Small factories, workshops and warehouses lose hours to people carrying parts between benches and shelves. They need a tray delivery robot with a face screen: it drives itself along existing aisles, carries boxes on three levels, and shows by its face and lights what it is about to do. It is sold from a catalogue to firms without robot engineers, so it must arrive ready to run. Their own staff must be able to charge it, stop it, push it aside when it is flat, and change its battery.

It works indoors on hard floors at 0 to 40 °C, among dust and people, and is wiped with a damp cloth. It meets door sills, floor joints and gentle ramps. People load it from the side and pull it about by hand.

The charging dock exists already. It touches two contacts on the robot's rear centreline, 50 mm long, 48 and 78 mm above the floor.

| Need | Target or limit |
|---|---|
| Yearly volume | 1,500 |
| Payload | 150 kg in all; 30 kg on each of the upper two levels |
| Box on every level | 350 x 400 mm, 250 mm high |
| Highest loading level | 1,100 mm |
| Width, length, height | 580, 670, 1,550 mm |
| Circle for turning on the spot | 800 mm |
| Mass, empty | 65 kg |
| Speed, fully loaded | 1 m/s |
| Running time; recharge | 12 h at 70 W mean; 6 h |
| Floor | 3° ramp, 10 mm step, 30 mm gap |
| Stop from full speed, loaded | 0.6 m |
| Without power | holds on the ramp; can be released and pushed on the level with 60 N |
| Pull or push by hand | 200 N, level |
| Screen | at least 12 inch |
| Emergency stops | front and rear, ISO 13850 |

**Design reasoning**

**What the brief asks of the machine**

Loaded, it weighs 58 + 150 = 208 kg. Four cases size it:
- Ramp: 208 x 9.81 x sin 3° = 107 N along the slope.
- Step: each wheel must climb 10 mm.
- Stop: 1 m/s to rest within 0.6 m, with the load high up.
- Handling: 200 N on a handle about a metre up.

**1. Turn about the middle**

Two driven wheels stand on an axle near the middle of a round base, with four swivel casters round them. The farthest point from the axle's centre is a handle's bend, at 363 mm, so the robot turns in 726 mm. With the axle 200 mm further back the same bend would sweep 1,100 mm, and the 800 mm circle would be missed.

**2. Carry the trays at both ends**

A column in front and a post at the rear stand 417 mm apart, with the trays between them. A tray cantilevered from the column alone would sag 4.4 mm under 30 kg; held at both ends, the same 6 mm plate sags 0.4 mm. Four corner posts would also hold it, but would stand in the way of side loading. The levels are 322, 621 and 946 mm. The lowest gap is 621 - 6 - 322 = 293 mm, and the rails' screw heads and the side fences leave 386 x 467 mm on a tray. Above the top tray the neck swells back and leaves 369 mm.

Both uprights are one 168 x 50 x 3 mm extrusion in 6063-T6. Below the handles, the column's weakest section is at its service hatch. If it took the 200 N alone, 634 mm above the hatch's lower edge, it would see 127 N m over 8,300 mm³, or 15 MPa.

**3. A deck that passes the load down**

The deck is 8 mm 6061-T6 on four 14 mm posts. The column stands 132 mm ahead of the front pair. With half of both trays' load and about 100 N of column and head, that is 400 N x 132 mm = 53 N m, or about 11 MPa with the cable grooves and screw seats taken off. The plastic covers carry no payload.

Below, a 5 mm S355 base plate and a 4 mm upper plate are joined by ten 16 mm posts. Three stand round each wheel's fork, because the tyre runs 52 mm outboard of the fork's middle and twists the plate.

**4. Keep the tyres pressed down**

With six wheels fixed to a stiff frame, a dip under the axle would lift the tyres and the robot would stand on its casters. So each drive wheel rides on a trailing arm, with 19.6 mm of droop and 14 mm of rise.

One spring can't suit both an empty and a full robot. A soft coil (3.6 N/mm) follows the floor, and a stiff polyurethane spring (170 N/mm) inside it takes the payload. When the body settles 4 mm, the strut closes 2.8 mm and pushes with about 560 N. Through levers of 64 and 92 mm, plus the wheel's own 40 N, that puts about 430 N on each tyre.

The casters then carry about 295 N each and are rated for 80 kg. A 75 mm caster wheel sinks 3 mm into a 30 mm gap, and its carrier lets it droop 11 mm when it trails, but only 3 mm when it is swung forward.

**5. Motors in the wheels**

The battery's opening is 187 mm wide, between tyres whose inner faces are 350 mm apart. That leaves about 80 mm a side, too short for a usual in-line gearmotor with a brake. A hub motor's axle and brake need only 35 mm of it.

- Ramp: (107 N + 41 N rolling) x 0.085 / 2 = 6.3 N m a wheel, against 8 N m rated.
- Step: 430 N x 40 mm = 17 N m at first touch, and an estimated 20 N m as the spring closes, against 24 N m peak.
- Speed: 1 m/s is 112 rpm on a 170 mm tyre.
- Braking: two spring-applied brakes of 10 N m give 235 N, so 1.13 m/s² and 0.44 m.
- Holding on the ramp: 107 x 0.085 / 2 = 4.5 N m of 10.

With the centre of mass over the axle and as high as 0.7 m, braking shifts the load line 81 mm forward. The front casters touch the floor 149 mm ahead. An anti-tip roller stands further out, 10 mm above the floor. The loaded body settles 4 mm, so the roller then has to roll up a 10 mm step too.

**6. Power, and stopping without software**

A 25.2 V, 40 Ah pack holds 1,008 Wh, or 14.4 h at 70 W. Its 56 cells of 5 Ah, nested in rows, take 165 x 156 x 70 mm of the 180 x 170 x 95 mm case, and 3.9 of its 5.5 kg. It lies low between the wheels and plugs itself in as its bay is raised.

Four latching buttons open a two-channel loop. Each channel feeds one drive relay and one brake, so a button cuts the drives and drops the brakes directly. A quarter-turn knob behind a rear flap lifts both brakes by cable and holds the loop open, so the robot can't drive unbraked.

**7. Eyes all round the nose, a face at reading height**

The lidar hangs in an open slot between the lower shells and the upper band. Depth cameras look up from the front corners and down from the nose. A hollow rubber bumper over a switch strip is the last resort.

The 14-inch screen sits at 1,264 mm and leans back 18°. Its axis meets an eye 1,600 mm high at about 1 m.

**8. Cables that part where the robot parts**

Leads run through raised ducts into grooves under the deck and up inside the column and the rear post. Blind-mate connectors on the ducts join as the deck comes down. Each motor lead has a slack loop for its arm's droop.

**Making it, at 1,500 a year**

- Covers: injection-moulded PC-ABS, mostly with 2.5 to 3 mm walls, with draft. Most holes that face sideways are drilled in jigs, which saves slides in the tools.
- Frame plates, brackets, forks and arms: laser-cut steel, bent or welded where needed. Eyes that share a pin are reamed in line afterwards.
- Uprights, shoes and rails: sawn aluminium sections, then drilled. Deck and trays: laser-cut aluminium plate.
- Pins, posts, strut rods and sleeves: turned.
- Bumper: moulded EPDM. Flat windows: laser-cut acrylic.
- Bought: hub motors, casters, battery, driver, computer, display, sensors, switches and connectors.

**Order of assembly**

1. Posts, forks, arms, motors, struts and casters on the base plate.
2. Driver, rear sockets and brake release; then the upper plate with lidar and slot liner, and the boards.
3. Bands, cameras and top cover; then the deck with its shoes.
4. Column with handles and light panel, rear post, its cap with the stop button, head and neck.
5. Tray rails, then the trays from below.
6. Lower shells and battery last, by screws from below, so they come off first in service.

**Check against the brief**

- Payload and levels: a tray sees about 5 MPa under its 30 kg, against a yield of 240 MPa; the casters' mean of 295 N is within their 785 N, but the front pair's peak in braking has to be worked out; the deck under its own 90 kg, and the upper plate under the deck's posts, are to be tested. The base plate round the forks sees an estimated 230 MPa on a loaded sill, against a yield of 355 MPa; to be tested, also for fatigue, since it recurs at every sill.
- Box: met; the lowest gap is 293 mm high, and the shortest is 369 mm long, beside the neck. Highest level: met, 946 mm.
- Size: met, 525 x 601 x 1,377 mm. Turning circle: met, 726 mm.
- Mass: specified as 58 kg; an estimate of the parts comes to 61 kg, still inside 65 kg; to be weighed. The scanners and rear roller must share the 4 kg left.
- Speed: met, 112 rpm of the 239 rpm at which the motor's 8 N m make 200 W; held to 0.7 m/s down ramps.
- Running time: 14.4 h if a new pack gives its full rated energy; to be tested. With 34 Ah it would be 12.2 h, and an aged or cold pack would miss the 12 h. With 40 Ah, 12 h are left after a loss of 17 %; to be tested on aged and cold cells.
- Recharge: 40 Ah / 8 A = 5 h, and 6 h with an hour allowed for the final taper; to be tested. That leaves no margin: if the cell tests show a loss of more than 17 %, the pack must be larger and the charger stronger.
- Ramp: met on torque. Gap: met on caster travel forwards, 11 mm against 3; in reverse the travel only just reaches; to be tested.
- Step: forwards only, to be tested; missed in reverse. From rest the two leading casters need 2 x 295 x 0.93 = 550 N, and the tyres grip about 520 N at a friction of 0.6. It needs a run-up, held to 0.5 m/s because the loaded body pitches. Larger casters would need a new base: does the buyer accept forwards with a run-up?
- Stop: 0.44 m on the level, plus the relays' delay; to be tested. Down the 3° ramp the brakes alone have 235 - 107 = 128 N left and would need up to 0.81 m from full speed. So the controller slows the robot to 0.7 m/s before each ramp marked on its map: 208 x 0.7² / (2 x 128) = 0.40 m, plus the delay; to be tested. On a ramp that the map lacks it would still need up to 0.81 m, so every ramp must be marked before the robot runs there.
- Without power: holding met. Pushing takes about 41 N at 2 % rolling drag; to be tested. The release is for level floors only. On a ramp a released robot would roll away, so a sprung handle lever that drops the brakes when let go must replace the knob, with its cables led through the deck. While held, it must open the stop loop as the knob does.
- Handle: strength met, 41 MPa in the tube against a yield of about 170 MPa. Stability missed when empty: with the brakes on and the centre of mass over the axle, a level push of about 569 N x 138 / 1,031 = 76 N starts to tip it backwards. Fully loaded, it takes about 270 N. To take 200 N either way, it needs a rear anti-tip roller as far out as the front one, 222 mm, and handles below 569 x 222 / 200 = 632 mm. The tilt before a roller touches brings them lower still; to be worked out.
- Screen: met, 14 inch. Dock contacts: met when empty, at 48 and 78 mm; missed when fully loaded, since the 6 mm high strips sink by 4 mm and their top edges then lie 1 mm below the contacts' height. They must become 10 mm high, with the extra 4 mm on top.
- Emergency stops: fitted front and rear; assessment to ISO 13850 still to be done. The front one, 1,072 mm up, lies within the 0.6 to 1.7 m that the standard advises. The rear pair misses it at 253 mm, where people must stoop, so a fourth button stands on the rear post's cap, 1,051 mm up, with its lead through the deck.
- Volume: the processes suit 1,500 a year.
- 0 to 40 °C, dust and damp cloths: to be tested.
- Showing its next move: screen, light ring, side and rear lights are fitted; what they signal, and how early, has to be set and tried out.
- Ready to run: not shown. Each site needs a map with its ramps marked, so a way for the firm's own staff to make one has to be worked out.

Three more weak spots remain. The lidar can't see behind, so backing is held to 0.3 m/s. The bumper gives a few millimetres while stopping takes 0.44 m, so it signals a collision but can't absorb one at full speed. Safety laser scanners at both ends must therefore stop the robot short of people, through the stop loop; their reach has to be worked out. Changing the battery means raising the robot, so a lifting stand that locks and keeps it from tipping must come with it. The pack in its bay is 113 mm high and the skirt is 28 mm up, so the stand has to lift at least 85 mm; where it grips the robot is to be worked out.

To the buyer: the model that follows still lacks the changes asked for above. The scanners, brake lever, handles with roller, taller dock strips, lifting stand and a way for the firm's staff to make the map must be in place, and the question about the step answered, before any robot is sold.

design.py (build123d, millimetres) builds the pieces and their assembly, and ends with product, the parts list, where each made piece names the folder of its shop programs. Its other words: bodies: what moves as one, the first standing still; joins: how the copies of a body hold; joints: a tree, each at 0 in the pose drawn; stops: copies that meet at the end of a range; loops: pins that close a linkage; rolls: how it runs on the floor; springs: their two ends; cables: drawn only; order: each copy with the way it comes from, and how far; show: about six seconds of the product at work; along: threaded on before the wire is fixed; bends: pressed aside as the other moves; carries: the load of its use; yearly: how many are made in a year; spec: the ratings, loads, sizes and flows of such a product; drives: what moves each axis; tools: tool points with their payload. Part 1 of 5:

FILE: design.py
"""Tray delivery robot: a round base on two hub motors and four sprung casters, a deck, two uprights, two trays and a face screen."""
import math
from functools import cache

from build123d import *

# The robot faces -y; y = 0 lies on the drive axle.

# ---- Plan of the base: eight tangent arcs, which every shell follows at some offset ("grow")
PLAN_HALF, PLAN_FRONT, PLAN_REAR = 250, 272, 255
SIDE_R, CORNER_R, END_R, BROW_R = 650, 175, 330, 278
WALL, INLAY, GAP, GLUE = 3, 1.5, 0.3, 0.1
SKIRT_Z, SHELF_Z, SHOULDER_Z, REAR_TOP_Z = 29, 164, 178, 190
BAND_Z, CREASE_Z, CHAMFER_Z, LID_Z, TOP_Z = 205, 246, 281, 285, 288
FRONT_SKIN = [(SKIRT_Z, 6), (160, -5.8), (SHELF_Z, -9.5)]  # rows of height and grow
REAR_SKIN = [(SKIRT_Z, 12.5), (SHOULDER_Z, 0), (REAR_TOP_Z, -9)]
WAIST_SKIN = [(SHELF_Z, -12), (BAND_Z, -15.5)]
BAND_SKIN = [(BAND_Z, 2), (CREASE_Z, 0.1), (CHAMFER_Z, -1.5), (TOP_Z, -6.5)]
BUMPER_SKIN = [(28, 18.5), (58, 16), (72, 5.5)]
BUMPER_END, BUMPER_SWITCH_Z = [(-174, 40), (-192, 72)], 44  # its slanted end as y, z
BUMPER_HOLLOW, BUMPER_RIB, BUMPER_SWITCH = (8, 24), 6, (4, 14)  # depth and height of the hollow and of the switch strip
SEAM_Y, SEAM_LEAN = -92, 29  # the slanted seam of the lower shells, at the skirt
BAND_SEAM_Y, BAND_SCREW_ANGLE, BAND_SCREW_Z = 114, 103, (214, 273)
SLOT_BACK = [(153, -137), (260, -61)]  # back wall of the lidar slot
SLOT_SCREW_X, SLOT_SCREW_Z, SLOT_LEAN = 130, 194, 5
APRON = [(58, 277), (86, 249)]  # lower edge of the top cover's apron
APRON_END = [(-161, 249), (-136, TOP_Z)]
EYE_ANGLE, EYE_Z, EYE_TILT, EYE_DEPTH = 30, 272, 20, 20  # pockets of the upward cameras
SCOOP_Y, SCOOP_Z = -266, 230  # pocket of the downward camera
FISHEYE_Y, FISHEYE_Z, FISHEYE_LEAN, FISHEYE_LENS = -259, 143, 13, 12
SIDE_LIGHT = [(0.5, 60), (27, 60), (24, 108), (13, 118), (11, 155), (0.5, 155)]  # ahead of the seam, height
SIDE_LIGHT_H, SIDE_LEAD, SIDE_FOOT = 6.5, (13, 70), 28  # the foot under a side light reaches so far ahead of the seam
REAR_LIGHT_X, REAR_LIGHT_Z, REAR_LIGHT_END_Y = (73, 87), (176, 160), (128, 143)  # at its top and bottom
REAR_LIGHT_GROOVE, REAR_LIGHT_GROOVE_X = (2, 0.5), (92, 200)
REAR_WINDOW, REAR_WINDOW_Z, REAR_WINDOW_BEVEL = (68, 27), 247, 2.5
PORT_FLAP = [(44, 174, 3), (44, 150, 20), (27, 120, 8)]
SERVICE_FLAP = [(24, 115, 3), (24, 93, 3)]
FLAP_LAND, FLAP_PLAY, FLAP_BEAD = 3, 0.15, 0.5
TETHER, TETHER_BARB, FLAP_SILL = (4, 1.5, 19), (6, 4), 7  # a flap's strap, its barb, and the land that it passes through
DOCK_Z, DOCK_STRIP = (48, 78), (50, 6, 1.5)
REAR_STOP_ANGLE, REAR_STOP_Z, STOP_HOLE = 153, 253, 22.3  # IEC 60947 panel hole
FRONT_WELLS, REAR_WELLS, WELL_GROW = (9, 62), (110, 165), -29  # screw wells, by their angle on the plan
BAND_FRONT_WELLS, BAND_REAR_WELLS, BAND_WELL_GROW = (80, 95), (118, 166), -24
LID_WELLS = [(158, -100), (135, 150)]
WELL_D, WELL_BORE, WELL_FLOOR, WELL_DRAFT = 13.6, 9.2, 3, 1
INSERT_D, INSERT_L, INSERT_FLANGE = 5, 8, (8, 1)  # M4 heat-set insert, whose flange bears on the base plate round the screw's wide hole
DUCT_X, DUCT_Y, DUCT_W, DUCT_L, DUCT_Z, SEAL_Z = 226, 60, 14, 88, 305.8, 309.8

# ---- Frame
BASE_T, PLATE_T, FLOOR_Z, PLATE_GROW = 5, 4, 94, -7
BASE_Z, UPPER_Z = FLOOR_Z - BASE_T, BAND_Z + PLATE_T
FORK_POSTS = [(110, -115), (117, -78), (177.5, -100)]  # round each fork, so that both plates share the wheel's moment: 230 MPa on a loaded sill
FRAME_POSTS, FRAME_POST_D = [*FORK_POSTS, (185, 105), (55, 198)], 16
UPPER_WINDOWS, DRIVER_WINDOW = [(153, 5, 98, 130), (38, 88, 56, 108), (53, -98, 58, 52)], (112, 64)  # x, y and size: they lighten the plates where these carry little
DECK_POSTS, DECK_POST_D = [(110, -98), (90, 123)], 14
POST_THREAD = 18
DECK_Z, DECK_T = 322, 8
SEAL, SEAL_SLOT, SEAL_T = (19, 64), (8, 52), 6  # foam, which the deck squeezes by 30 %
DECK = [(62, -277, 120), (242.5, -208, 45), (242.5, 222, 45), (88, 266, 60)]
DECK_EYES, DECK_EYE_D = [(222, -192), (222, 206)], 6
GROOVE = [(DUCT_X, 75), (DUCT_X, -110, 80), (130, -230, 40), (86, -230)]  # cable way under the deck
POST_GROOVE = [(76, 237), (140, 237, 40), (DUCT_X, 150, 60), (DUCT_X, 72)]  # from the rear post to the left duct, for the post's stop
GROOVE_W, GROOVE_DEPTH, RISER_X, GROOVE_COVER = 8, 5, (62, 80), (18, 0.5)
DECK_PLUG, DECK_NOSE, DECK_SOCKET = (7, 36), (5.4, 30, 8), (8.2, 64, 16)  # mate as the deck comes down
DECK_FLANGE, DECK_FLOAT, DECK_FUNNEL = (12.4, 72, 1.5), 0.4, 1  # a socket's flange lies on its duct's rim, and floats under the cap

# ---- Drive wheels and their suspension
TRACK, WHEEL_D, WHEEL_W = 400, 170, 50
AXLE_Z = WHEEL_D / 2
AXLE_D, AXLE_FLATS = 16, 13  # hub motor's axle, M16 x 1.5
PIVOT, HORN, STRUT_PIN = (-92, 64), (-18, 128), (-118, 128)  # y, z
ARM_X, BOSS_L, BLADE_T, ARM_RANGE = 148, 34, 8, (-12, 9)
BOSS_D, BOSS_SEAT, BOSS_BORE, ARM_PIN_D, PIN_D, PLAY = 25, 20, 14, 12, 8, 0.05
FORK_T, FORK_INSIDE, FORK_BOLT_Y = 4, BOSS_L + 2.6, (-120, -105)
FORK_DOWELS, DOWEL = [(8.5, -112.5), (-8.5, -86)], (6, 10)  # ISO 8752 pins, tight in plate and fork, set the wheel's toe
SHEET, STRUT_INSIDE = 3, 33
STRUT_L = HORN[0] - STRUT_PIN[0]
ROD_D, ROD_EYE_D, ROD_SEAT, SLEEVE_SEAT = 14, 17, 18, 14
HORN_INSIDE, CHEEK_T, CHEEK_W, CHEEK_DROP = BOSS_L - 2 * BLADE_T, 4, 22, 10  # a cheek makes the horn a clevis round the rod's eye
STRUT_SPRING = dict(wire=2.8, outer=32, active_coils=7, free_length=89, fitted_length=STRUT_L - ROD_SEAT - SLEEVE_SEAT)
STRUT_BUFFER, ROD_SPIGOT = (22, 13.5, 44), 5  # the load spring inside the coil, which grips the rod
SLEEVE_SPIGOT = STRUT_SPRING["fitted_length"] - STRUT_BUFFER[2] - ROD_SPIGOT

# ---- Casters
CASTERS = {"front right": (-102, -172), "front left": (102, -172), "rear right": (-123, 161), "rear left": (123, 161)}
CASTER_D, CASTER_W, TRAIL, CASTER_H = 75, 30, 23, 104
CASTER_PIVOT, CASTER_BUMP, CASTER_CROWN = (-16, 62), 11.5, (83.5, 86)  # the wheel's sprung arm swivels with it, and lets it rise 8
CUSHION, CUSHION_Z = (28, 16, 14), 75.5
ROCKER_AHEAD, ROCKER_Z, ROCKER_W, ROCKER_TAIL, ROCKER_RANGE = 48, 117, 44, 96, (-10, 1)
BOX_INSIDE, BOX_TOP, BOX_Y, BOX_FLANGE = ROCKER_W + 2.8, 143, (-10, 80), 45
BOX_SCREWS = [(37.5, 22), (37.5, 68)]
SPRING_BEHIND, BUFFER_BEHIND, BUFFER = 22, 70, (20, 33.2)  # the empty robot squeezes a buffer by 0.2
CASTER_SPRING = dict(wire=2, outer=20, active_coils=4.5, free_length=41, fitted_length=BOX_TOP - CASTER_H - 2 * SHEET)
ROLLER_Y, ROLLER_D, ROLLER_W, ROLLER_CLEAR, ROLLER_SCREWS = -222, 60, 24, 10, [(22, -20), (22, 20)]

# ---- Battery, boards and sensors of the base
BATTERY, BATTERY_Y, BAY_T, BAY_TOP = (180, 170, 95), -15, 1.5, 169
STRAP_SCREW, STRAP_W, BAY_SCREW = BATTERY[1] / 2 + 11, 40, (62, BATTERY[1] / 2 + 13)
PAD, PAD_GAP = (36, 140, 5), 3.5  # foam, which the strap squeezes by 30 %
DRIVER, DRIVER_Y, DRIVER_SCREWS = (150, 97, 31), 140, [(70, -25), (70, 25)]
PORT_Y, PORT_Z, PORT_X, PORT_FOOT, PORT_W = 232, 150, 26, 14, 82
RELEASE, RELEASE_Z, RELEASE_BUSH, RELEASE_SCREW = (28, 38, 20), 143, 10, (8, 131)  # the brakes' hand release, between the charging socket and the main switch
RELEASE_CABLE, BRAKE_LUG = (10.5, 138), (38, 30)  # where a cable leaves the release (x, z); the lug that takes it on a brake (behind the axle, length)
FUSE_HOLDER, FUSE_Z = (22, 10), 106
BATTERY_SOCKET, BATTERY_SOCKET_AT, BATTERY_SOCKET_SCREW, BATTERY_NOSE = (16, 44), (-76, -22), 30, (11, 38, 14)
SHELL_SOCKET, SHELL_SOCKETS, SHELL_SOCKET_Z = (30, 10), [(0, -165), (28, 199)], (BASE_Z - 10, FLOOR_Z + 8)
LAMP_SOCKET, LAMP_SOCKET_AT = (12, 8), (210, -116)  # beside each side lamp, so that its lead passes no caster
LEAD_NOTCH = (35, -254, 16)  # in the base plate's nose: x, y of its floor, width
LIDAR_Y, LIDAR_SCREWS = -225, [(23, -14), (23, 14)]
DEPTH_CAMERA, CAMERA_SCREW_X, BRACKET_T, BRACKET_W = (70, 18, 20), 20, 2, 52
BOARD_T, STANDOFF_L = 1.6, 12
BOARD_Z = BAND_Z + STANDOFF_L
POWER_BOARD, POWER_Y, POWER_STAYS = (160, 140), 92, [(0, -8)]
CONTROL_BOARD, CONTROL_Y = (130, 76), -26
BOARD_EDGE, BOARD_R = 5, 3
POWER_PLUGS = {"battery": (-57, -58), "drives": (-45, 54), "dock": (9, -44.5), "charger": (9, -59), "switch": (0, -29), "hub": (54, -62), "link": (46, 34), "head": (70, 16),
               "right stop": (-11, 62), "left stop": (4, 62), "front stop": (22, 62), "right brake": (-12, 51), "left brake": (8, 51), "right lamp": (50, 62), "left lamp": (59, 62),
               "release": (39, 62), "rear stop": (58, 0)}
CONTROL_PLUGS = {"link": (36, 29), "bus": (4, 31), "battery": (-9, 31), "USB": (30, -30), "bumper": (0, -30), "right lamp": (-28, -30), "left lamp": (-14, -30)}
HUB, HUB_Y, HUB_SCREW_X = (96, 26, 18), -156, 54
LEAD_HOLE, RING_LEAD_HOLE = 8, 6  # pass a lead with its plug on
GROMMETS, GROMMET_D = {"drives": (-40, 178), "rear": (40, 178), "front": (0, -112), "ports": (0, 198)}, 28

# ---- Uprights, trays and handles
COLUMN_W, COLUMN_D, COLUMN_R, COLUMN_WALL = 168, 50, 20, 3
COLUMN_Y, COLUMN_TOP, POST_Y, POST_TOP, NECK_Z = -230, 1143, 237, 1030, 1060
COLUMN_FRONT, COLUMN_BACK, POST_FRONT = COLUMN_Y - COLUMN_D / 2, COLUMN_Y + COLUMN_D / 2, POST_Y - COLUMN_D / 2
HOLE_X, FOOT_Z = 40, (343, 371)
CAP_T, CAP_PLAY = 2.5, 0.2  # the post's cap, and the gap for the adhesive round it
SHOE_W, SHOE_D, SHOE_H, SHOE_WALL, SHOE_FLOOR = 104, COLUMN_D - 2 * COLUMN_WALL - 0.5, 58, 12, 13
SHOE_BOLTS = [(0, 0), (-20, -16), (20, -16), (-20, 16), (20, 16)]
HATCH, HATCH_Z, HATCH_SCREW_Z = (114, 139), 451.5, (389, 513)
COLUMN_SPARE_Z, POST_SPARE_Z, RIVET_NUT_D = (749,), (399, 709, 985), 9  # the post's top row lies below its stop button
RIVET_NUT_HEAD, COLUMN_PLUG, COLUMN_PLUG_X = 10, (14, 9, 40), {"data": -38, "stop": 20, "power": 38}
RIVET_NUT_BULB, REPEATER = (12.5, 2), (20, 9, 48)  # what a nut folds up behind the wall as it is set; the USB 3 repeater
HATCH_NOTCH = (12, 2)
TRAY_Z, TRAY_W, TRAY_T, TRAY_R = (621, 946), 482, 6, 50
TRAY_SPAN, TRAY_Y, TRAY_PLAY = POST_FRONT - COLUMN_BACK, (POST_FRONT + COLUMN_BACK) / 2, 0.5
TRAY_L = TRAY_SPAN - 2 * TRAY_PLAY
RAIL, RAIL_SCREW_X = (341, 12, 17), (-140, 0, 140)
FENCE, FENCE_SCREW_Y = (6, 290, 10), (-110, 110)
FENCE_INSET = 1.5  # leaves an edge round the countersinks
SHOE_THREAD, RAIL_THREAD, FENCE_THREAD = 14, 11.5, 6.8
SPRING_PIN_D, PIN_HOLE, RAIL_PIN = 4, 4.2, (70, 10, 5)  # ISO 8752 pin, the hole that it finds, and on a rail its x, length and depth
HANDLE_Z, HANDLE_D, HANDLE_WALL, HANDLE_R, HANDLE_SPAN, HANDLE_ENDS = 1031, 23, 2, 46, 376, (28, 60)
CLAMP, CLAMP_X, HANDLE_HOLE, HANDLE_CORE = 40, 18, 23.5, (18, 32)  # block, its inner end, its bore, and the tapped core in the tube
CLAMP_SCREW_Z, CLAMP_THREAD, CORE_PIN = 15, 8, (-5, 16, 6)  # the core's pin: y, length and depth
PANEL, PANEL_Z, PANEL_H, PANEL_WALL = (116, 454), 901, 10, 2.5
RING, RING_Z, RING_W, RING_T = (80, 250), 984, 10, 2
PANEL_SCREW_Z, FRONT_STOP_Z, STOP_WAY = (905, 1000), 1072, 25

# ---- Head and neck; the head's own z points out of the screen
HEAD_W, HEAD_H, HEAD_R, HEAD_TILT, HEAD_Y, HEAD_Z = 340, 233, 27, 18, -272, 1264
HEAD_DEPTH, HEAD_CROWN, HEAD_EDGE, HEAD_DRAFT, HEAD_WALL, BEZEL_D = 60, 600, 20, 4, 2.5, 10
SCREEN, LCD = (310, 174), (322, 188, 5)
FACE_CAMERA, FACE_SENSOR, TOP_CAMERA_DEPTH = (-69, 102), (-46, 102), 27
TOP_CAMERA_HOLE, BUTTON_HOLE = 16.2, 12.2
VENT_X, VENT_PITCH, VENTS = 88, 4.8, 10
FRAME_DEPTH, FRAME_T = 14, 3
BEZEL_SCREWS, SHELL_SCREWS, MOUNT_SCREWS = [(140, -103), (140, 103)], [(63, -24), (63, -72)], [(30, -60), (30, -42)]
COMPUTER, COMPUTER_Y, SPEAKER = (130, 80), 42, (110, -82)
CHIP, SINK, THERMAL_PAD = (34, 34, 2.4), (60, 50, 6), 0.8
MOUNT_T, MOUNT_ARM_Y, MOUNT_TOP_Y = 4, -78, -32
MOUNT_KICK, MOUNT_KICK_Z = 6, 995  # its forks lean off the column's wall, 1.5 clear of the rivet nuts' bulbs
NECK_BACK, NECK_BULGE_Z, NECK_TOP = -172, (1089, 1135, 1227), 1248
NECK_SCREWS, NECK_WELLS = [(43, 1073)], [(43, 1127), (66, 1142), (65, 1214)]
NECK_WINDOW, POWER_BUTTON, NECK_PORT = [(29, 1218, 2), (22, 1191, 3)], (-201, 1164), (-201, 1192)
NECK_SOCKET, NECK_SOCKET_Z, NECK_SOCKET_OUT = (44, 14), 1127, (12, 9)  # through the head mount, and how far it stands out ahead and behind
NECK_SOCKET_X, NECK_COUPLER, NECK_COUPLER_X = 9, (14, 14), -26  # USB 3 has a shielded coupler beside it

CLEAR = {3: 3.4, 4: 4.5, 5: 5.5, 6: 6.6, 8: 9}  # ISO 273 clearance holes
PITCH = {3: 0.5, 4: 0.7, 5: 0.8, 6: 1, 8: 1.25}
CLINCH = {4: (5.4, 7.9), 5: (6.4, 8.7)}  # self-clinching nuts: hole, body
STANDOFF_D, PILOT = 4.2, 2.3
SIDES = (-1, 1)
X, Y, Z = Vector(1, 0, 0), Vector(0, 1, 0), Vector(0, 0, 1)


# ---------------------------------------------------------------- outlines and places
def sin(angle):
    return math.sin(math.radians(angle))


def cos(angle):
    return math.cos(math.radians(angle))


def tan(angle):
    return math.tan(math.radians(angle))


def both(spots):
    """Each spot and its mirror image across x = 0."""
    return [(side * x, *rest) for x, *rest in spots for side in SIDES]


def mirrored(half):
    """The corners of a symmetric outline from those of its +x half."""
    return [*half, *((-x, *rest) for x, *rest in reversed(half))]


def facing(point, way, across=None):
    """The plane at a point whose z points along a way."""
    return Plane(origin=point, z_dir=way) if across is None else Plane(origin=point, x_dir=across, z_dir=way)


def corner(before, at, after, radius):
    """Start, middle and end of the arc that rounds a corner."""
    u, v = (before - at).normalized(), (after - at).normalized()
    half = u.get_angle(v) / 2
    return at + u * (radius / tan(half)), at + (u + v).normalized() * (radius / sin(half) - radius), at + v * (radius / tan(half))


def path(corners, closed=False):
    """A wire of lines and arcs through corners (x, y) or (x, y, radius)."""
    at = [Vector(*c[:2]) for c in corners]
    turns = [corner(at[k - 1], at[k], at[(k + 1) % len(at)], c[2]) if len(c) > 2 and c[2] else (at[k],) for k, c in enumerate(corners)]
    edges = []
    for k, turn in enumerate(turns):
        edges += [Edge.make_three_point_arc(*turn)] if len(turn) > 1 else []
        edges += [Edge.make_line(turn[-1], turns[(k + 1) % len(at)][0])] if closed or k + 1 < len(at) else []
    return Wire(edges)


def outline(corners):
    """The face inside such corners, looking up +z."""
    area = sum(a[0] * b[1] - a[1] * b[0] for a, b in zip(corners, corners[1:] + corners[:1]))
    return Face(path(corners if area > 0 else corners[::-1], closed=True))


def oblong(w, h, r=0, x=0, y=0):
    return outline(mirrored([(w / 2, -h / 2, r), (w / 2, h / 2, r)])).translate((x, y))


def stadium(w, h, y=0):
    with BuildSketch() as shape:
        with Locations((0, y)):
            SlotOverall(max(w, h), min(w, h), rotation=90 * (h > w))
    return shape.face()


def folded(middle, t):
    """The section of a sheet t thick along a middle line, its bends of inside radius t."""
    at, flanks = [Vector(*p) for p in middle], ([], [])
    ways = [(b - a).normalized() for a, b in zip(at, at[1:])]
    for p, u, v in zip(at, ways[:1] + ways, ways + ways[-1:]):
        out, turn = Z.cross(u + v) * (t / 2 / (1 + u.dot(v))), u.cross(v).Z
        for flank, side in zip(flanks, SIDES):
            q = p + out * side
            flank.append((q.X, q.Y, 0 if abs(turn) < 1e-6 else t if turn * side > 0 else 2 * t))
    return outline(flanks[0] + flanks[1][::-1])


def prism(plane, face, start, end):
    """A face of a plane, drawn out from one height over it to another."""
    return Solid.extrude(plane.offset(start) * face, plane.z_dir * (end - start))


def block(x, y, z):
    return Solid.make_box(x[1] - x[0], y[1] - y[0], z[1] - z[0], Plane((x[0], y[0], z[0])))


def spun(profile):
    """A body of revolution about z from corners (radius, z)."""
    return Solid.revolve(Plane.XZ * outline(profile), 360, Axis.Z)


def rod(d, start, end):
    return Solid.make_cylinder(d / 2, end - start, Plane.XY.offset(start))


def tapped(d, depth):
    """A blind thread down from z = 0, drilled three pitches deeper."""
    core, floor = (d - PITCH[d]) / 2, -depth - 3 * PITCH[d]
    return spun([(0, 0), (d / 2, 0), (d / 2, -depth), (core, -depth), (core, floor), (0, floor - core * tan(31))])


def blind(d, depth):
    """A drilled hole down from z = 0, with the drill's point."""
    return spun([(0, 0), (d / 2, 0), (d / 2, -depth), (0, -depth - d / 2 * tan(31))])


def countersunk(d, depth):
    """The seat of an ISO 10642 screw, down from z = 0."""
    return spun([(0, 0), (1.12 * d, 0), (CLEAR[d] / 2, CLEAR[d] / 2 - 1.12 * d), (CLEAR[d] / 2, -depth), (0, -depth)])


FROM_FRONT, FROM_SIDE = Plane.XZ, Plane.YZ  # sketches in (x, z), drawn out toward -y; in (y, z), toward +x


@cache
def corner_centre(length):
    """The centre of the arc that joins a side of the plan to its end."""
    side, end = Vector(PLAN_HALF - SIDE_R, 0), Vector(0, length - END_R)
    a, b, d = SIDE_R - CORNER_R, END_R - CORNER_R, (end - side).length
    along, way = (a * a - b * b + d * d) / (2 * d), (end - side) / d
    return side + way * along + Z.cross(way) * math.sqrt(a * a - along * along)


def on_plan(angle, grow, z=0, brow=False):
    """The point of the plan whose normal is turned by angle from straight ahead toward +x."""
    front = abs(angle) < 90
    turn = abs(angle) if front else 180 - abs(angle)
    centre, radius, end_r = corner_centre(PLAN_FRONT if front else PLAN_REAR), CORNER_R, BROW_R if brow and front else END_R
    if sin(turn) < centre.X / (end_r - CORNER_R):
        centre, radius = Vector(0, centre.Y - math.sqrt((end_r - CORNER_R) ** 2 - centre.X ** 2)), end_r
    elif cos(turn) < centre.Y / (SIDE_R - CORNER_R):
        centre, radius = Vector(PLAN_HALF - SIDE_R, 0), SIDE_R
    p = centre + Vector(sin(turn), cos(turn)) * (radius + grow)
    return Vector(math.copysign(p.X, angle), -p.Y if front else p.Y, z)


def plan(grow, z=0, brow=False, split=False):
    """The plan as a face; with the brow its nose stands 10 further out, and split gives both the same corners."""
    front, rear = corner_centre(PLAN_FRONT), corner_centre(PLAN_REAR)
    turns = [math.asin(front.X / (END_R - CORNER_R)), *[math.asin(front.X / (BROW_R - CORNER_R))] * (brow or split), math.acos(front.Y / (SIDE_R - CORNER_R)),
             math.pi - math.acos(rear.Y / (SIDE_R - CORNER_R)), math.pi - math.asin(rear.X / (END_R - CORNER_R))]
    turns = sorted(side * math.degrees(t) for t in turns for side in SIDES)
    ends = [(a, (a + b) / 2, b) for a, b in zip(turns, turns[1:])] + [(turns[-1], 180, turns[0])]
    return Face(Wire([Edge.make_three_point_arc(*(on_plan(t, grow, z, brow) for t in arc)) for arc in ends]))


def grow_at(rows, z):
    (z0, g0), (z1, g1) = next((pair for pair in zip(rows, rows[1:]) if z <= pair[1][0]), rows[-2:])
    return g0 + (g1 - g0) * (z - z0) / (z1 - z0)


def skin(rows, inset=0, bottom=None, top=None):
    """The solid inside a shell's outer face, or inside a layer that lies inset under it."""
    band = rows is BAND_SKIN
    lines = [(a, b, inset * math.hypot(1, (b[1] - a[1]) / (b[0] - a[0]))) for a, b in zip(rows, rows[1:])]
    lines = [((b[1] - a[1]) / (b[0] - a[0]), a[1] - shift - (b[1] - a[1]) / (b[0] - a[0]) * a[0]) for a, b, shift in lines]
    knees = [row[0] if abs(p[0] - q[0]) < 0.05 else (q[1] - p[1]) / (p[0] - q[0]) for row, p, q in zip(rows[1:], lines, lines[1:])]
    bottom, top = rows[0][0] if bottom is None else bottom, rows[-1][0] if top is None else top
    levels = [bottom, *(z for z in knees if bottom < z < top), top]
    grows = [lines[sum(z > k for k in knees)] for z in levels]
    return Solid.make_loft([plan(m * z + c, z, band and z >= CREASE_Z, band).outer_wire() for z, (m, c) in zip(levels, grows)], ruled=True)


def layer(rows, outer, inner):
    """What lies between two insets of a shell's skin."""
    return skin(rows, outer).cut(skin(rows, inner, rows[0][0] - 1, rows[-1][0] + 1))


def on_skin(rows, angle, z, inset=0):
    """The plane that touches a shell there; its z points outward and its x lies level."""
    lean = grow_at(rows, z - 0.5) - grow_at(rows, z + 0.5)
    plane = facing(on_plan(angle, grow_at(rows, z), z, rows is BAND_SKIN and z > CREASE_Z), (sin(angle), -cos(angle), lean), (cos(angle), sin(angle), 0))
    return plane.offset(-inset)


def round_plan(angles, grow):
    return [tuple(on_plan(side * a, grow))[:2] for a in angles for side in SIDES]


def well(depth, inset=0):
    """A screw well standing on z = 0: its outside, or the layer that lies inset in its wall."""
    r = WELL_D / 2 - inset
    floor = inset * WELL_FLOOR / ((WELL_D - WELL_BORE) / 2)
    return spun([(0, floor), (r, floor), (r + (depth - floor) * tan(WELL_DRAFT), depth), (0, depth)])


def well_bore(depth):
    return well(depth, (WELL_D - WELL_BORE) / 2).fuse(rod(CLEAR[4], -1, WELL_FLOOR + 1))


def insert_bore(depth):
    """The inside of a well whose foot takes a threaded insert, with its flange flush."""
    lift, (flange, t) = INSERT_L - WELL_FLOOR, INSERT_FLANGE
    return well(depth - lift, (WELL_D - WELL_BORE) / 2).translate((0, 0, lift)).fuse(rod(INSERT_D, -1, INSERT_L + 1), rod(flange + GAP, -1, t))


def seam_y(z):
    return SEAM_Y + (z - SKIRT_Z) * tan(SEAM_LEAN)


def behind_seam(shift=0):
    """All that lies behind the slanted seam, moved back by shift."""
    return prism(FROM_SIDE, outline([(seam_y(-60) + shift, -60), (400, -60), (400, 300), (seam_y(300) + shift, 300)]), -400, 400)


def strut_length(angle):
    arm = (Vector(*HORN) - Vector(*PIVOT)).rotate(Axis.Z, angle)
    return (Vector(*PIVOT) + arm - Vector(*STRUT_PIN)).length


def tilted(angle, tilt):
    """The way at an angle on the plan, raised by tilt."""
    return Vector(sin(angle) * cos(tilt), -cos(angle) * cos(tilt), sin(tilt))


HEAD = facing((0, HEAD_Y, HEAD_Z), tilted(0, HEAD_TILT), X)
FISHEYE = facing((0, FISHEYE_Y, FISHEYE_Z), tilted(0, FISHEYE_LEAN), X)
EYES = [facing(on_plan(side * EYE_ANGLE, -EYE_DEPTH, EYE_Z, True), tilted(side * EYE_ANGLE, EYE_TILT), tilted(side * EYE_ANGLE + 90, 0)) for side in SIDES]
SCOOP = facing((0, SCOOP_Y - 8.5, SCOOP_Z + 10), tilted(0, -45), X)
PANEL_PLANE = facing((0, COLUMN_FRONT, 0), -Y, X)
SLOT_SEATS = [facing((side * SLOT_SCREW_X, SLOT_BACK[0][1] + (SLOT_SCREW_Z - SHELF_Z) * tan(SLOT_LEAN), SLOT_SCREW_Z), tilted(0, SLOT_LEAN), X) for side in SIDES]
BAND_SEATS = [on_skin(BAND_SKIN, side * BAND_SCREW_ANGLE, z) for side in SIDES for z in BAND_SCREW_Z]
STOP_SEATS = [on_skin(BAND_SKIN, side * REAR_STOP_ANGLE, REAR_STOP_Z) for side in SIDES]
DOCK_SEATS = [facing((0, PLAN_REAR + grow_at(REAR_SKIN, z) - 1.4, z), Y, X) for z in DOCK_Z]
SIDE_LEADS = [facing((side * 262, seam_y(SIDE_LEAD[1]) - SIDE_LEAD[0], SIDE_LEAD[1]), X * side) for side in SIDES]
TOP_SEAT = facing((0, HEAD_H / 2 - (TOP_CAMERA_DEPTH - BEZEL_D) * tan(HEAD_DRAFT), -TOP_CAMERA_DEPTH), (0, cos(HEAD_DRAFT), -sin(HEAD_DRAFT)), X)
MICROPHONE_X = (-75, -55, -35, 35, 55, 75)
BUTTON_SEAT, *PORT_SEATS = [facing((side * (COLUMN_W / 2 - (y - COLUMN_Y) * tan(1)), y, z), (side * cos(1), sin(1), 0))
                            for side, (y, z) in ((-1, POWER_BUTTON), (-1, NECK_PORT), (1, NECK_PORT))]
EYE_BACKS = [eye.offset(-5 - DEPTH_CAMERA[2]) for eye in EYES]  # where the depth cameras' backs lie
SCOOP_BACK = SCOOP.offset(-9 - DEPTH_CAMERA[2])
EYE_FEET = [Plane((*tuple(back.origin)[:2], UPPER_Z), x_dir=back.x_dir) for back in EYE_BACKS]
SCOOP_FOOT = Plane((0, SCOOP_BACK.origin.Y, UPPER_Z))
EYE_FOOT_Y, SCOOP_FOOT_Y, FOOT_SCREW_X, HANGER_FOOT_Y = 17, 66, 16, 17


# ---------------------------------------------------------------- shells of the base
def fisheye_pocket(inset=0):
    """The trapezoid under the lidar; open to the front and to the top."""
    floor = outline(mirrored([(36 + inset, -21 - inset, 12), (60 + inset, 30, 1)]))
    mouth = outline(mirrored([(46 + inset, -26 - inset, 14), (92 + inset, 30, 1)]))
    return Solid.make_loft([(FISHEYE.offset(-inset) * floor).outer_wire(), (FISHEYE.offset(16 - inset) * mouth).outer_wire()], ruled=True)


def side_feet(inset=0):
    """The raised feet that carry the side lights' line on down to the skirt, or what lies inset in them."""
    top, back = SIDE_LIGHT[0][1] - GAP - inset, 10
    shape = outline([(seam_y(0) - SIDE_FOOT + inset, 0), (seam_y(0) + back, 0), (seam_y(top) + back, top), (seam_y(top) - SIDE_FOOT + inset, top)])
    return prism(FROM_SIDE, shape, -300, 300) & skin(FRONT_SKIN[:2], inset - SIDE_LIGHT_H, SKIRT_Z - bool(inset))


@cache
def front_moulding():
    with BuildPart() as shell:
        add([skin(FRONT_SKIN), side_feet()])
        add(side_feet(WALL), mode=Mode.SUBTRACT)
        add(fisheye_pocket(), mode=Mode.SUBTRACT)
        add(skin(FRONT_SKIN, WALL, SKIRT_Z - 1, SHELF_Z - WALL).cut(fisheye_pocket(WALL)), mode=Mode.SUBTRACT)
        extrude(plan(WELL_GROW - 14, SHELF_Z - WALL - 1), WALL + 2, mode=Mode.SUBTRACT)
        add(block((-230, 230), (-88, 50), (SHELF_Z - WALL - 1, SHELF_Z + 1)), mode=Mode.SUBTRACT)  # the wheels rise here
        add(behind_seam(-GAP), mode=Mode.SUBTRACT)
        with Locations(*[(x, y, FLOOR_Z) for x, y in round_plan(FRONT_WELLS, WELL_GROW)]):
            add(well(SHELF_Z - FLOOR_Z - 1))
            add(insert_bore(SHELF_Z - FLOOR_Z + 1), mode=Mode.SUBTRACT)
    return shell.part


@cache
def make_front_shell():
    with BuildPart() as shell:
        add(front_moulding())
        with Locations(FISHEYE):
            add(rod(14, -WALL - 1, 1), mode=Mode.SUBTRACT)
        with Locations(*SIDE_LEADS, on_skin(FRONT_SKIN, 0, BUMPER_SWITCH_Z).offset(10)):
            add(rod(LEAD_HOLE, -30, 0), mode=Mode.SUBTRACT)
    return shell.part


def rear_light_reach(shrink=0):
    """What lies behind the slanted outer ends of the rear lights."""
    (z0, z1), (y0, y1) = REAR_LIGHT_Z, REAR_LIGHT_END_Y
    return prism(FROM_SIDE, outline([(4 * y0 - 3 * y1 + shrink, 4 * z0 - 3 * z1), (4 * y1 - 3 * y0 + shrink, 4 * z1 - 3 * z0), (320, 4 * z1 - 3 * z0), (320, 4 * z0 - 3 * z1)]), -300, 300)


def rear_light_field(side, shrink=0):
    """Where a rear light lies."""
    (x0, x1), (z0, z1) = REAR_LIGHT_X, REAR_LIGHT_Z
    behind = outline([(side * (x0 + 2 * shrink), z0 - shrink, 2), (side * (x1 + shrink), z1 + shrink, 3), (side * 270, z1 + shrink), (side * 270, z0 - shrink)])
    return prism(FROM_FRONT, behind, -290, 0) & rear_light_reach(shrink)


def from_behind(face):
    return prism(FROM_FRONT, face, -300, -100)


def flap_outline(half, shrink, sill=0):
    top, bottom = half[0][1], half[-1][1]
    return outline(mirrored([(x - shrink, z - shrink if z == top else z + shrink + sill * (z == bottom), r) for x, z, r in half]))


def flap_opening(half, more=0):
    """The opening behind a flap, drawn in by more."""
    return from_behind(flap_outline(half, FLAP_LAND + more, FLAP_SILL - FLAP_LAND))


def tether_z(half):
    return half[-1][1] + FLAP_SILL / 2


@cache
def make_rear_shell():
    light_z = sum(REAR_LIGHT_Z) / 2
    with BuildPart() as shell:
        add(skin(REAR_SKIN))
        add(behind_seam(), mode=Mode.INTERSECT)
        add(skin(REAR_SKIN, WALL, SKIRT_Z - 1, REAR_TOP_Z - WALL) & behind_seam(WALL), mode=Mode.SUBTRACT)
        add(skin(REAR_SKIN[:2], 11, SKIRT_Z - 1, REAR_TOP_Z - WALL), mode=Mode.SUBTRACT)  # leaves a return along the seam
        extrude(plan(WELL_GROW - 12, REAR_TOP_Z - WALL - 1), WALL + 2, mode=Mode.SUBTRACT)
        with Locations(*[(x, y, FLOOR_Z) for x, y in round_plan(REAR_WELLS, WELL_GROW)]):
            add(well(REAR_TOP_Z - FLOOR_Z - 1))
            add(insert_bore(REAR_TOP_Z - FLOOR_Z + 1), mode=Mode.SUBTRACT)
        rebate, through = layer(REAR_SKIN[:2], -1, INLAY), layer(REAR_SKIN[:2], -1, WALL + 1)
        for side in SIDES:
            add(rear_light_field(side) & rebate, mode=Mode.SUBTRACT)
            add(from_behind(oblong(108, 7, 2, side * 146, light_z)) & through, mode=Mode.SUBTRACT)
        for flap in (PORT_FLAP, SERVICE_FLAP):
            add(from_behind(flap_outline(flap, 0)) & rebate, mode=Mode.SUBTRACT)
            add(flap_opening(flap) & through, mode=Mode.SUBTRACT)
            add(from_behind(oblong(TETHER[0] + 2 * GAP, TETHER[1] + 2 * GAP, 0, 0, tether_z(flap))) & through, mode=Mode.SUBTRACT)
        length, width, t = DOCK_STRIP
        for seat in DOCK_SEATS:
            extrude(seat * oblong(length + 6, width + 4, 3), 4, mode=Mode.SUBTRACT)
            for side in SIDES:
                extrude(seat * oblong(2 * t + 0.2, width + 0.2, 0, side * (length / 2 - t)), -5, mode=Mode.SUBTRACT)
    return shell.part


def waist(inset=0, bottom=SHELF_Z, top=BAND_Z):
    """The solid inside the wall that backs the lidar slot and runs on round the base."""
    (x0, y0), (x1, y1) = SLOT_BACK
    rows = [Plane.XY.offset(z) * outline(mirrored([(x0 - back / 3, y0 + back, 40 - back), (x1, y1 + back * 1.23, 0), (x1, 300, 0)]))
            for z in (bottom, top) for back in [(z - SHELF_Z) * tan(SLOT_LEAN) + inset]]
    return skin(WAIST_SKIN, inset, bottom, top) & Solid.make_loft([row.outer_wire() for row in rows], ruled=True)


@cache
def liner_moulding():
    with BuildPart() as liner:
        add(skin(WAIST_SKIN, 0, SHELF_Z, SHELF_Z + 2.5) & block((-260, 260), (FISHEYE_Y + 6, 0), (SHELF_Z, BAND_Z)))
        add(waist())
        add(waist(WALL, SHELF_Z - 1, BAND_Z + 1), mode=Mode.SUBTRACT)
        add(behind_seam(-GAP) & block((-300, 300), (-300, 300), (0, REAR_TOP_Z)), mode=Mode.SUBTRACT)
    return liner.part


@cache
def make_slot_liner():
    with BuildPart() as liner:
        add(liner_moulding())
        with Locations(*SLOT_SEATS):
            add(rod(CLEAR[4], -WALL - 1, 1), mode=Mode.SUBTRACT)
    return liner.part


def apron_field(gap=0):
    """Where the top cover reaches down over the front of the band."""
    (x0, z0), (x1, z1) = APRON
    (y1, _), (y2, z2) = APRON_END
    ahead = outline(mirrored([(x0 - gap, z0 - gap, 14), (x1 - gap, z1 - gap, 14), (300, z1 - gap), (300, 330)]))
    beside = outline([(-330, z1 - 20), (y1 - (y2 - y1) * 20 / (z2 - z1) + gap, z1 - 20), (2 * y2 - y1 + gap, 2 * z2 - z1), (-330, 2 * z2 - z1)])
    return prism(FROM_FRONT, ahead, 0, 320) & prism(FROM_SIDE, beside, -290, 290)


def scoop(back=0):
    """The pocket under the brow, with faces at 45 degrees."""
    floor, mouth = oblong(78, 3, 1, 0, SCOOP_Z), oblong(118, 43, 17, 0, SCOOP_Z)
    return Solid.make_loft([(FROM_FRONT.offset(-SCOOP_Y - back) * floor).outer_wire(), (FROM_FRONT.offset(20 - SCOOP_Y - back) * mouth).outer_wire()], ruled=True)


def band_wells(angles):
    return [(x, y, UPPER_Z) for x, y in round_plan(angles, BAND_WELL_GROW)]


@cache
def front_band_moulding():
    with BuildPart() as band:
        add(skin(BAND_SKIN, top=LID_Z))
        add(scoop(), mode=Mode.SUBTRACT)
        add(skin(BAND_SKIN, WALL, BAND_Z - 1, LID_Z - WALL).cut(scoop(WALL / cos(45))), mode=Mode.SUBTRACT)
        extrude(plan(BAND_WELL_GROW - 12, LID_Z - WALL - 1), WALL + 2, mode=Mode.SUBTRACT)
        add(prism(Plane.XY, plan(-8, brow=True), LID_Z - WALL - 1, TOP_Z) & block((-260, 260), (-300, -105), (0, 300)), mode=Mode.SUBTRACT)
        with Locations(*both([(DUCT_X - 9, GROOVE[0][1])])):  # the leads pass up into the ducts
            add(prism(Plane.XY, oblong(32, 20, 5), LID_Z - WALL - 1, LID_Z + 1), mode=Mode.SUBTRACT)
        add([apron_field(GAP), block((-300, 300), (BAND_SEAM_Y - GAP, 300), (0, 300))], mode=Mode.SUBTRACT)
        extrude(FROM_FRONT.offset(-SCOOP_Y - 6) * oblong(62, 8, 2, 0, SCOOP.origin.Z), 24, mode=Mode.SUBTRACT)
        with Locations(*band_wells(BAND_FRONT_WELLS)):
            add(well(LID_Z - UPPER_Z - 1))
            add(well_bore(LID_Z - UPPER_Z + 1), mode=Mode.SUBTRACT)
    return band.part


@cache
def make_front_band():
    with BuildPart() as band:
        add(front_band_moulding())
        with Locations(*BAND_SEATS):
            add(rod(CLEAR[3], -WALL - 1, 1), mode=Mode.SUBTRACT)
    return band.part


SEAM_GRIP = WALL + 6.5


def tongue_field():
    foot, head, root = UPPER_Z + 1, CHAMFER_Z - 3, LID_Z - WALL + 1
    return prism(FROM_SIDE, outline(shifted([(-22, foot), (1.6, foot), (3, root), (0, root), (0, head), (-21, head)], BAND_SEAM_Y)), -260, 260)


def tongues(outer=WALL + GLUE, inner=WALL + 4):
    """The laps of the rear band that reach forward inside the front band."""
    return layer(BAND_SKIN, outer, inner) & tongue_field()


def rear_window_bevel():
    """The sloping rim round the rear window's recess; its ends follow the band's curve."""
    (w, h), tail = REAR_WINDOW, PLAN_REAR + grow_at(BAND_SKIN, REAR_WINDOW_Z)
    def row(rise):
        r, middle = h / 2 + REAR_WINDOW_BEVEL * (1 + rise / INLAY), (w - h) / 2
        ends = [[Vector(x, tail + rise - x * x / (2 * END_R), REAR_WINDOW_Z + side * r * cos(a)) for a in (0, 90, 180) for x in [side * (middle + r * sin(a))]] for side in SIDES]
        return Wire([edge for near, far in (ends, ends[::-1]) for edge in (Edge.make_three_point_arc(*near), Edge.make_line(near[2], far[0]))])
    return Solid.make_loft([row(-2 * INLAY), row(INLAY)], ruled=True) & layer(BAND_SKIN, -1, INLAY)


@cache
def rear_band_moulding():
    with BuildPart() as band:
        add(skin(BAND_SKIN, top=LID_Z))
        add(skin(BAND_SKIN, WALL, BAND_Z - 1, LID_Z - WALL), mode=Mode.SUBTRACT)
        extrude(plan(BAND_WELL_GROW - 12, LID_Z - WALL - 1), WALL + 2, mode=Mode.SUBTRACT)
        add(tongues(1, WALL + 1))
        add(block((-300, 300), (-300, BAND_SEAM_Y), (0, 300)), mode=Mode.SUBTRACT)
        add(tongues())
        y, foot, head = BAND_SEATS[0].origin.Y, UPPER_Z + 1, CHAMFER_Z - 3  # a rib behind each lap gives the seam screws two diameters of thread
        add(layer(BAND_SKIN, WALL + 3, SEAM_GRIP) & prism(FROM_SIDE, outline([(y - 3.4, foot), (y + 3.4, foot), (y + 4.4, head), (y - 4.4, head)]), -260, 260))
        with Locations(*band_wells(BAND_REAR_WELLS)):
            add(well(LID_Z - UPPER_Z - 1))
            add(well_bore(LID_Z - UPPER_Z + 1), mode=Mode.SUBTRACT)
        add(from_behind(stadium(*REAR_WINDOW, REAR_WINDOW_Z)) & layer(BAND_SKIN, -1, INLAY), mode=Mode.SUBTRACT)
        add(rear_window_bevel(), mode=Mode.SUBTRACT)
        add(from_behind(stadium(44, 14, REAR_WINDOW_Z)), mode=Mode.SUBTRACT)
    return band.part


@cache
def make_rear_band():
    with BuildPart() as band:
        add(rear_band_moulding())
        with Locations(*STOP_SEATS):
            add(rod(STOP_HOLE, -WALL - 2, 1), mode=Mode.SUBTRACT)
        with Locations(*BAND_SEATS):
            add(rod(PILOT, -SEAM_GRIP - 1, 0), mode=Mode.SUBTRACT)
    return band.part


def eye_pocket(eye, inset=0):
    """The pocket of an upward camera; the cover's plate is its roof."""
    out = Vector(eye.z_dir.X, eye.z_dir.Y).normalized()
    mouth_plane = facing(eye.origin + out * (EYE_DEPTH + 3 - inset), out, eye.x_dir)
    floor = outline(mirrored([(37 + inset, -13 - inset, 9), (44 + inset, 13 + inset, 1)]))
    mouth = outline(mirrored([(54 + inset, -19 - inset, 13), (74 + inset, 13.6 + 0.6 * inset, 1)]))
    return Solid.make_loft([(eye.offset(-inset) * floor).outer_wire(), (mouth_plane * mouth).outer_wire()], ruled=True)


def duct(inset=0, bottom=LID_Z + 1, top=DUCT_Z):
    """A tower of the top cover, through which a cable climbs to the deck."""
    rows = [Plane.XY.offset(z) * oblong(DUCT_W - 2 * less, DUCT_L - 2 * less, 6 - less) for z in (bottom, top) for less in [inset + (z - TOP_Z) * tan(1)]]
    return Solid.make_loft([row.outer_wire() for row in rows], ruled=True)


DUCTS = [(side * DUCT_X, DUCT_Y) for side in SIDES]


@cache
def make_top_cover():
    with BuildPart() as cover:
        add(skin(BAND_SKIN, bottom=CREASE_Z))
        add([eye_pocket(eye) for eye in EYES], mode=Mode.SUBTRACT)
        add(skin(BAND_SKIN, WALL, CREASE_Z, LID_Z).cut(*(eye_pocket(eye, WALL) for eye in EYES)), mode=Mode.SUBTRACT)
        add(block((-300, 300), (-300, 300), (200, LID_Z)).cut(apron_field()), mode=Mode.SUBTRACT)
        for eye in EYES:
            extrude(eye.offset(2) * oblong(60, 10, 3), 10, dir=Y, mode=Mode.SUBTRACT)
        with Locations(*[(x, y, UPPER_Z) for x, y in both(LID_WELLS)]):
            add(well(TOP_Z - UPPER_Z - 1))
            add(well_bore(TOP_Z - UPPER_Z + 1), mode=Mode.SUBTRACT)
        with Locations(*DUCTS):
            add(duct())
            with GridLocations(0, 34, 1, 3):
                add(Solid.extrude_taper(Plane.XY.offset(TOP_Z - 1) * oblong(DUCT_W + 5, 2.4), (0, 0, 11), 1))
            add(duct(2.2, LID_Z - 1, DUCT_Z + 1), mode=Mode.SUBTRACT)
        with Locations(*both(DECK_POSTS)):
            add(rod(DECK_POST_D + 1, LID_Z - 1, TOP_Z + 1), mode=Mode.SUBTRACT)
    return cover.part


@cache
def make_duct_cap():
    with BuildPart() as cap:
        extrude(Plane.XY.offset(DUCT_Z - 5) * oblong(DUCT_W + 7, DUCT_L + 7, 8), SEAL_Z - DUCT_Z + 5, taper=2)
        fillet(cap.edges().group_by(Axis.Z)[-1], 1.5)
        add(duct(-GLUE, DUCT_Z - 6, DUCT_Z), mode=Mode.SUBTRACT)
        w, length, t = DECK_FLANGE
        extrude(Plane.XY.offset(DUCT_Z) * oblong(w + 2 * DECK_FLOAT, length + 2 * DECK_FLOAT, 2), t + 2 * GLUE, taper=1, mode=Mode.SUBTRACT)
        extrude(Plane.XY.offset(DUCT_Z - 1) * stadium(*SEAL_SLOT), 6, taper=-1, mode=Mode.SUBTRACT)
    return cap.part


@cache
def make_duct_seal():
    with BuildPart() as seal:
        with BuildSketch():
            SlotOverall(*SEAL[::-1], rotation=90)
            SlotOverall(*SEAL_SLOT[::-1], rotation=90, mode=Mode.SUBTRACT)
        extrude(amount=SEAL_T)
    return seal.part


def beyond_bumper():
    """All that lies behind the bumper's ends."""
    (y0, z0), (y1, z1) = BUMPER_END
    return prism(FROM_SIDE, outline([(y0, -50), (300, -50), (300, 2 * z1 - z0), (2 * y1 - y0, 2 * z1 - z0), (y0, z0)]), -350, 350)

def bumper_band(depth, height, short=0):
    """What lies within a depth of the front shell, in a band about the switch strip."""
    return skin(FRONT_SKIN[:2], -depth, BUMPER_SWITCH_Z - height / 2, BUMPER_SWITCH_Z + height / 2) & block((-260, 260), (-300, BUMPER_END[1][0] - short), (0, 100))


@cache
def make_bumper():
    """Hollow, so that a light touch presses its rib on the switch strip."""
    with BuildPart() as bumper:
        add(skin(BUMPER_SKIN))
        add([skin(FRONT_SKIN[:2], -GLUE, 20, 80), beyond_bumper()], mode=Mode.SUBTRACT)
        hollow = bumper_band(*BUMPER_HOLLOW).cut(block((-300, 300), (-400, 0), (BUMPER_SWITCH_Z - BUMPER_RIB / 2, BUMPER_SWITCH_Z + BUMPER_RIB / 2)))
        add([hollow, bumper_band(BUMPER_SWITCH[0] + GAP, BUMPER_SWITCH[1])], mode=Mode.SUBTRACT)
    return bumper.part


def side_light_field(side, inset=0):
    """Where a side light lies, seen from the side: drawn in by inset, and by its draft."""
    shape = outline([(seam_y(z) - ahead, z) for ahead, z in SIDE_LIGHT])
    shape = Face(shape.outer_wire().offset_2d(-inset, Kind.INTERSECTION)) if inset else shape
    with BuildPart() as field:
        extrude(FROM_SIDE.offset(232) * (shape if shape.normal_at().Z > 0 else -shape), 30, taper=1)
    return field.solid() if side > 0 else field.solid().mirror(Plane.YZ)


def side_light(side):
    with BuildPart() as lens:
        add(side_light_field(side) & layer(FRONT_SKIN[:2], -SIDE_LIGHT_H, -GLUE))
        add(side_light_field(side, 1.8) & skin(FRONT_SKIN[:2], 2 - SIDE_LIGHT_H), mode=Mode.SUBTRACT)
    return lens.part


@cache
def make_left_side_light():
    return side_light(1)


@cache
def make_right_side_light():
    with BuildPart() as lens:
        add(mirror(make_left_side_light(), Plane.YZ, mode=Mode.PRIVATE))
    return lens.part


@cache
def make_left_rear_light():
    with BuildPart() as lens:
        top, bottom = REAR_LIGHT_Z
        loft([plan(grow_at(REAR_SKIN, z) + out, z) for z, out in ((bottom + GAP, -INLAY), (bottom + 0.38, 0.6), (top - 0.38, 0.6), (top - GAP, -INLAY))], ruled=True)
        add(skin(REAR_SKIN[:2], INLAY - GLUE), mode=Mode.SUBTRACT)
        add(rear_light_field(1, GAP), mode=Mode.INTERSECT)
        (width, depth), (start, end) = REAR_LIGHT_GROOVE, REAR_LIGHT_GROOVE_X
        add(from_behind(oblong(end - start, width, 0, (start + end) / 2, (top + bottom) / 2)).cut(skin(REAR_SKIN[:2], depth - 0.6)), mode=Mode.SUBTRACT)
    return lens.part


@cache
def make_right_rear_light():
    with BuildPart() as lens:
        add(mirror(make_left_rear_light(), Plane.YZ, mode=Mode.PRIVATE))
    return lens.part


def flap(half, notch):
    """A soft lid whose bead snaps behind an opening of the rear shell, with a notch for a fingernail. Opened, it hangs by its strap, whose barb stays behind the shell."""
    (w, t, length), (barb, point), z = TETHER, TETHER_BARB, tether_z(half)
    root = PLAN_REAR + grow_at(REAR_SKIN, z) - 1
    strap = outline(mirrored([(w / 2, root), (w / 2, root - length), (barb / 2, root - length), (w / 4, root - length - point)]))
    with BuildPart() as lid:
        add(from_behind(flap_outline(half, GAP)) & layer(REAR_SKIN[:2], 0, INLAY))
        add(flap_opening(half, FLAP_PLAY) & layer(REAR_SKIN[:2], 1, WALL + 0.5))
        add(flap_opening(half, -FLAP_BEAD) & layer(REAR_SKIN[:2], WALL + FLAP_PLAY, WALL + 1.2))
        add(flap_opening(half, 2.4) & layer(REAR_SKIN[:2], 2.2, WALL + 2), mode=Mode.SUBTRACT)
        extrude(Plane.XY.offset(z) * strap, t / 2, both=True)
        with BuildSketch(FROM_FRONT.offset(-200)):
            with Locations((0, half[0][1] + 16 - notch)):
                Circle(16)
        extrude(amount=-100, mode=Mode.SUBTRACT)
    return lid.part


@cache
def make_port_flap():
    return flap(PORT_FLAP, 6)


@cache
def make_service_flap():
    return flap(SERVICE_FLAP, 2)


@cache
def make_rear_window():
    with BuildPart() as window:
        add(layer(BAND_SKIN, 0, INLAY - GLUE))
        add(from_behind(stadium(REAR_WINDOW[0] - 4, REAR_WINDOW[1] - 4, REAR_WINDOW_Z)), mode=Mode.INTERSECT)
    return window.part


def pane(face):
    with BuildPart() as window:
        extrude(face, INLAY)
    return window.part


@cache
def make_fisheye_window():
    with BuildPart() as window:
        add(pane(outline(mirrored([(32, -18, 10), (51, 20, 3)]))))
        drilled([(0, 0)], FISHEYE_LENS + 2 * GAP)
    return window.part


@cache
def make_eye_window():
    return pane(outline(mirrored([(36, -10, 9), (40, 9, 7)])))


@cache
def make_scoop_window():
    return pane(outline(mirrored([(36, -10, 5), (40, 8, 2)])))


@cache
def make_neck_window():
    return pane(flap_outline(NECK_WINDOW, GAP).translate((0, -NECK_WINDOW[1][1])))


@cache
def make_dock_strip():
    length, width, t = DOCK_STRIP
    with BuildPart() as strip:
        extrude(FROM_FRONT * folded(mirrored([((length - t) / 2, -12), ((length - t) / 2, t / 2)]), t), width / 2, both=True)
    return strip.part


# ---------------------------------------------------------------- frame and running gear
def drilled(spots, d, low=-1, high=20):
    """Holes along z through the piece that is being built."""
    with Locations(*spots):
        add(rod(d, low, high), mode=Mode.SUBTRACT)


def shifted(spots, x=0, y=0):
    return [(u + x, v + y) for u, v in spots]


def board_holes(size, y=0):
    return both([(size[0] / 2 - BOARD_EDGE, y + end * (size[1] / 2 - BOARD_EDGE)) for end in SIDES])


def foot_screws(foot, behind):
    return [tuple(foot.from_local_coords((side * FOOT_SCREW_X, behind, 0)))[:2] for side in SIDES]


ROCKERS = [(x, y - ROCKER_AHEAD) for x, y in CASTERS.values()]
FORK_BOLTS = both([(ARM_X, y) for y in FORK_BOLT_Y])
FORK_PINS = [spot for side in SIDES for spot in shifted(FORK_DOWELS, side * ARM_X)]
BOX_BOLTS = [spot for x, y in ROCKERS for spot in shifted(both(BOX_SCREWS), x, y)]
STRAP_BOLTS = [(0, BATTERY_Y + end * STRAP_SCREW) for end in SIDES]
BAY_BOLTS = both([(BAY_SCREW[0], BATTERY_Y + end * BAY_SCREW[1]) for end in SIDES])
ROLLER_BOLTS, DRIVER_BOLTS = shifted(both(ROLLER_SCREWS), y=ROLLER_Y), shifted(both(DRIVER_SCREWS), y=DRIVER_Y)
PORT_BOLTS, RELEASE_BOLTS = both([(20, PORT_Y - PORT_FOOT)]), both([RELEASE_SCREW])
SHELL_BOLTS = round_plan(FRONT_WELLS + REAR_WELLS, WELL_GROW)
BAND_BOLTS = round_plan(BAND_FRONT_WELLS + BAND_REAR_WELLS, BAND_WELL_GROW)
BRACKET_BOLTS = [spot for foot in EYE_FEET for spot in foot_screws(foot, EYE_FOOT_Y)] + foot_screws(SCOOP_FOOT, SCOOP_FOOT_Y)
HANGERS = [(seat.origin.X, seat.origin.Y + WALL / cos(SLOT_LEAN)) for seat in SLOT_SEATS]
HANGER_BOLTS, HUB_BOLTS = shifted(HANGERS, 0, HANGER_FOOT_Y), both([(HUB_SCREW_X, HUB_Y)])
LIDAR_BOLTS = shifted(both(LIDAR_SCREWS), y=LIDAR_Y)
BOARD_BOLTS = shifted(board_holes(POWER_BOARD) + POWER_STAYS, y=POWER_Y) + board_holes(CONTROL_BOARD, CONTROL_Y)
BATTERY_SOCKET_BOLTS = shifted([(0, end * BATTERY_SOCKET_SCREW) for end in SIDES], *BATTERY_SOCKET_AT)


@cache
def make_base_plate():
    with BuildPart() as plate:
        with BuildSketch():
            add(plan(PLATE_GROW))
            for side in SIDES:  # room for the wheel, the arm and the motor's lead
                add(outline([(side * x, y, r) for x, y, r in [(270, -92, 0), (172, -92, 4), (172, -70, 4), (132, -70, 8), (116, -20, 8), (116, 52, 8), (172, 52, 8), (172, 91, 4), (270, 91, 0)]]), mode=Mode.SUBTRACT)
            for x, y in ROCKERS:
                add(oblong(56, 90, 8, x, y + 37), mode=Mode.SUBTRACT)
            with Locations((0, BATTERY_Y)):  # the battery goes in from below, in its bay
                RectangleRounded(BATTERY[0] + 7, BATTERY[1] + 6, 3, mode=Mode.SUBTRACT)
                RectangleRounded(STRAP_W + 4, 2 * STRAP_SCREW + 20, 3, mode=Mode.SUBTRACT)
            add(oblong(*DRIVER_WINDOW, 16, 0, DRIVER_Y), mode=Mode.SUBTRACT)
            with Locations(*SHELL_SOCKETS):
                RectangleRounded(SHELL_SOCKET[0] + GAP, SHELL_SOCKET[1] + GAP, 1, mode=Mode.SUBTRACT)
            with Locations(*both([LAMP_SOCKET_AT])):
                RectangleRounded(LAMP_SOCKET[0] + GAP, LAMP_SOCKET[1] + GAP, 1, mode=Mode.SUBTRACT)
            with Locations(*both([(LEAD_NOTCH[0], LEAD_NOTCH[1] - 10)])):
                RectangleRounded(LEAD_NOTCH[2], 20, 5, mode=Mode.SUBTRACT)
        extrude(amount=BASE_T)
        drilled(both(FRAME_POSTS), CLEAR[8])
        drilled(FORK_BOLTS, CLEAR[6])
        drilled(BOX_BOLTS + BAY_BOLTS + ROLLER_BOLTS, 5)
        drilled(DRIVER_BOLTS + PORT_BOLTS, 4)
        drilled(SHELL_BOLTS, CLEAR[5])  # wide, for the mouldings' tolerance
        drilled(FORK_PINS, DOWEL[0])
    return plate.part
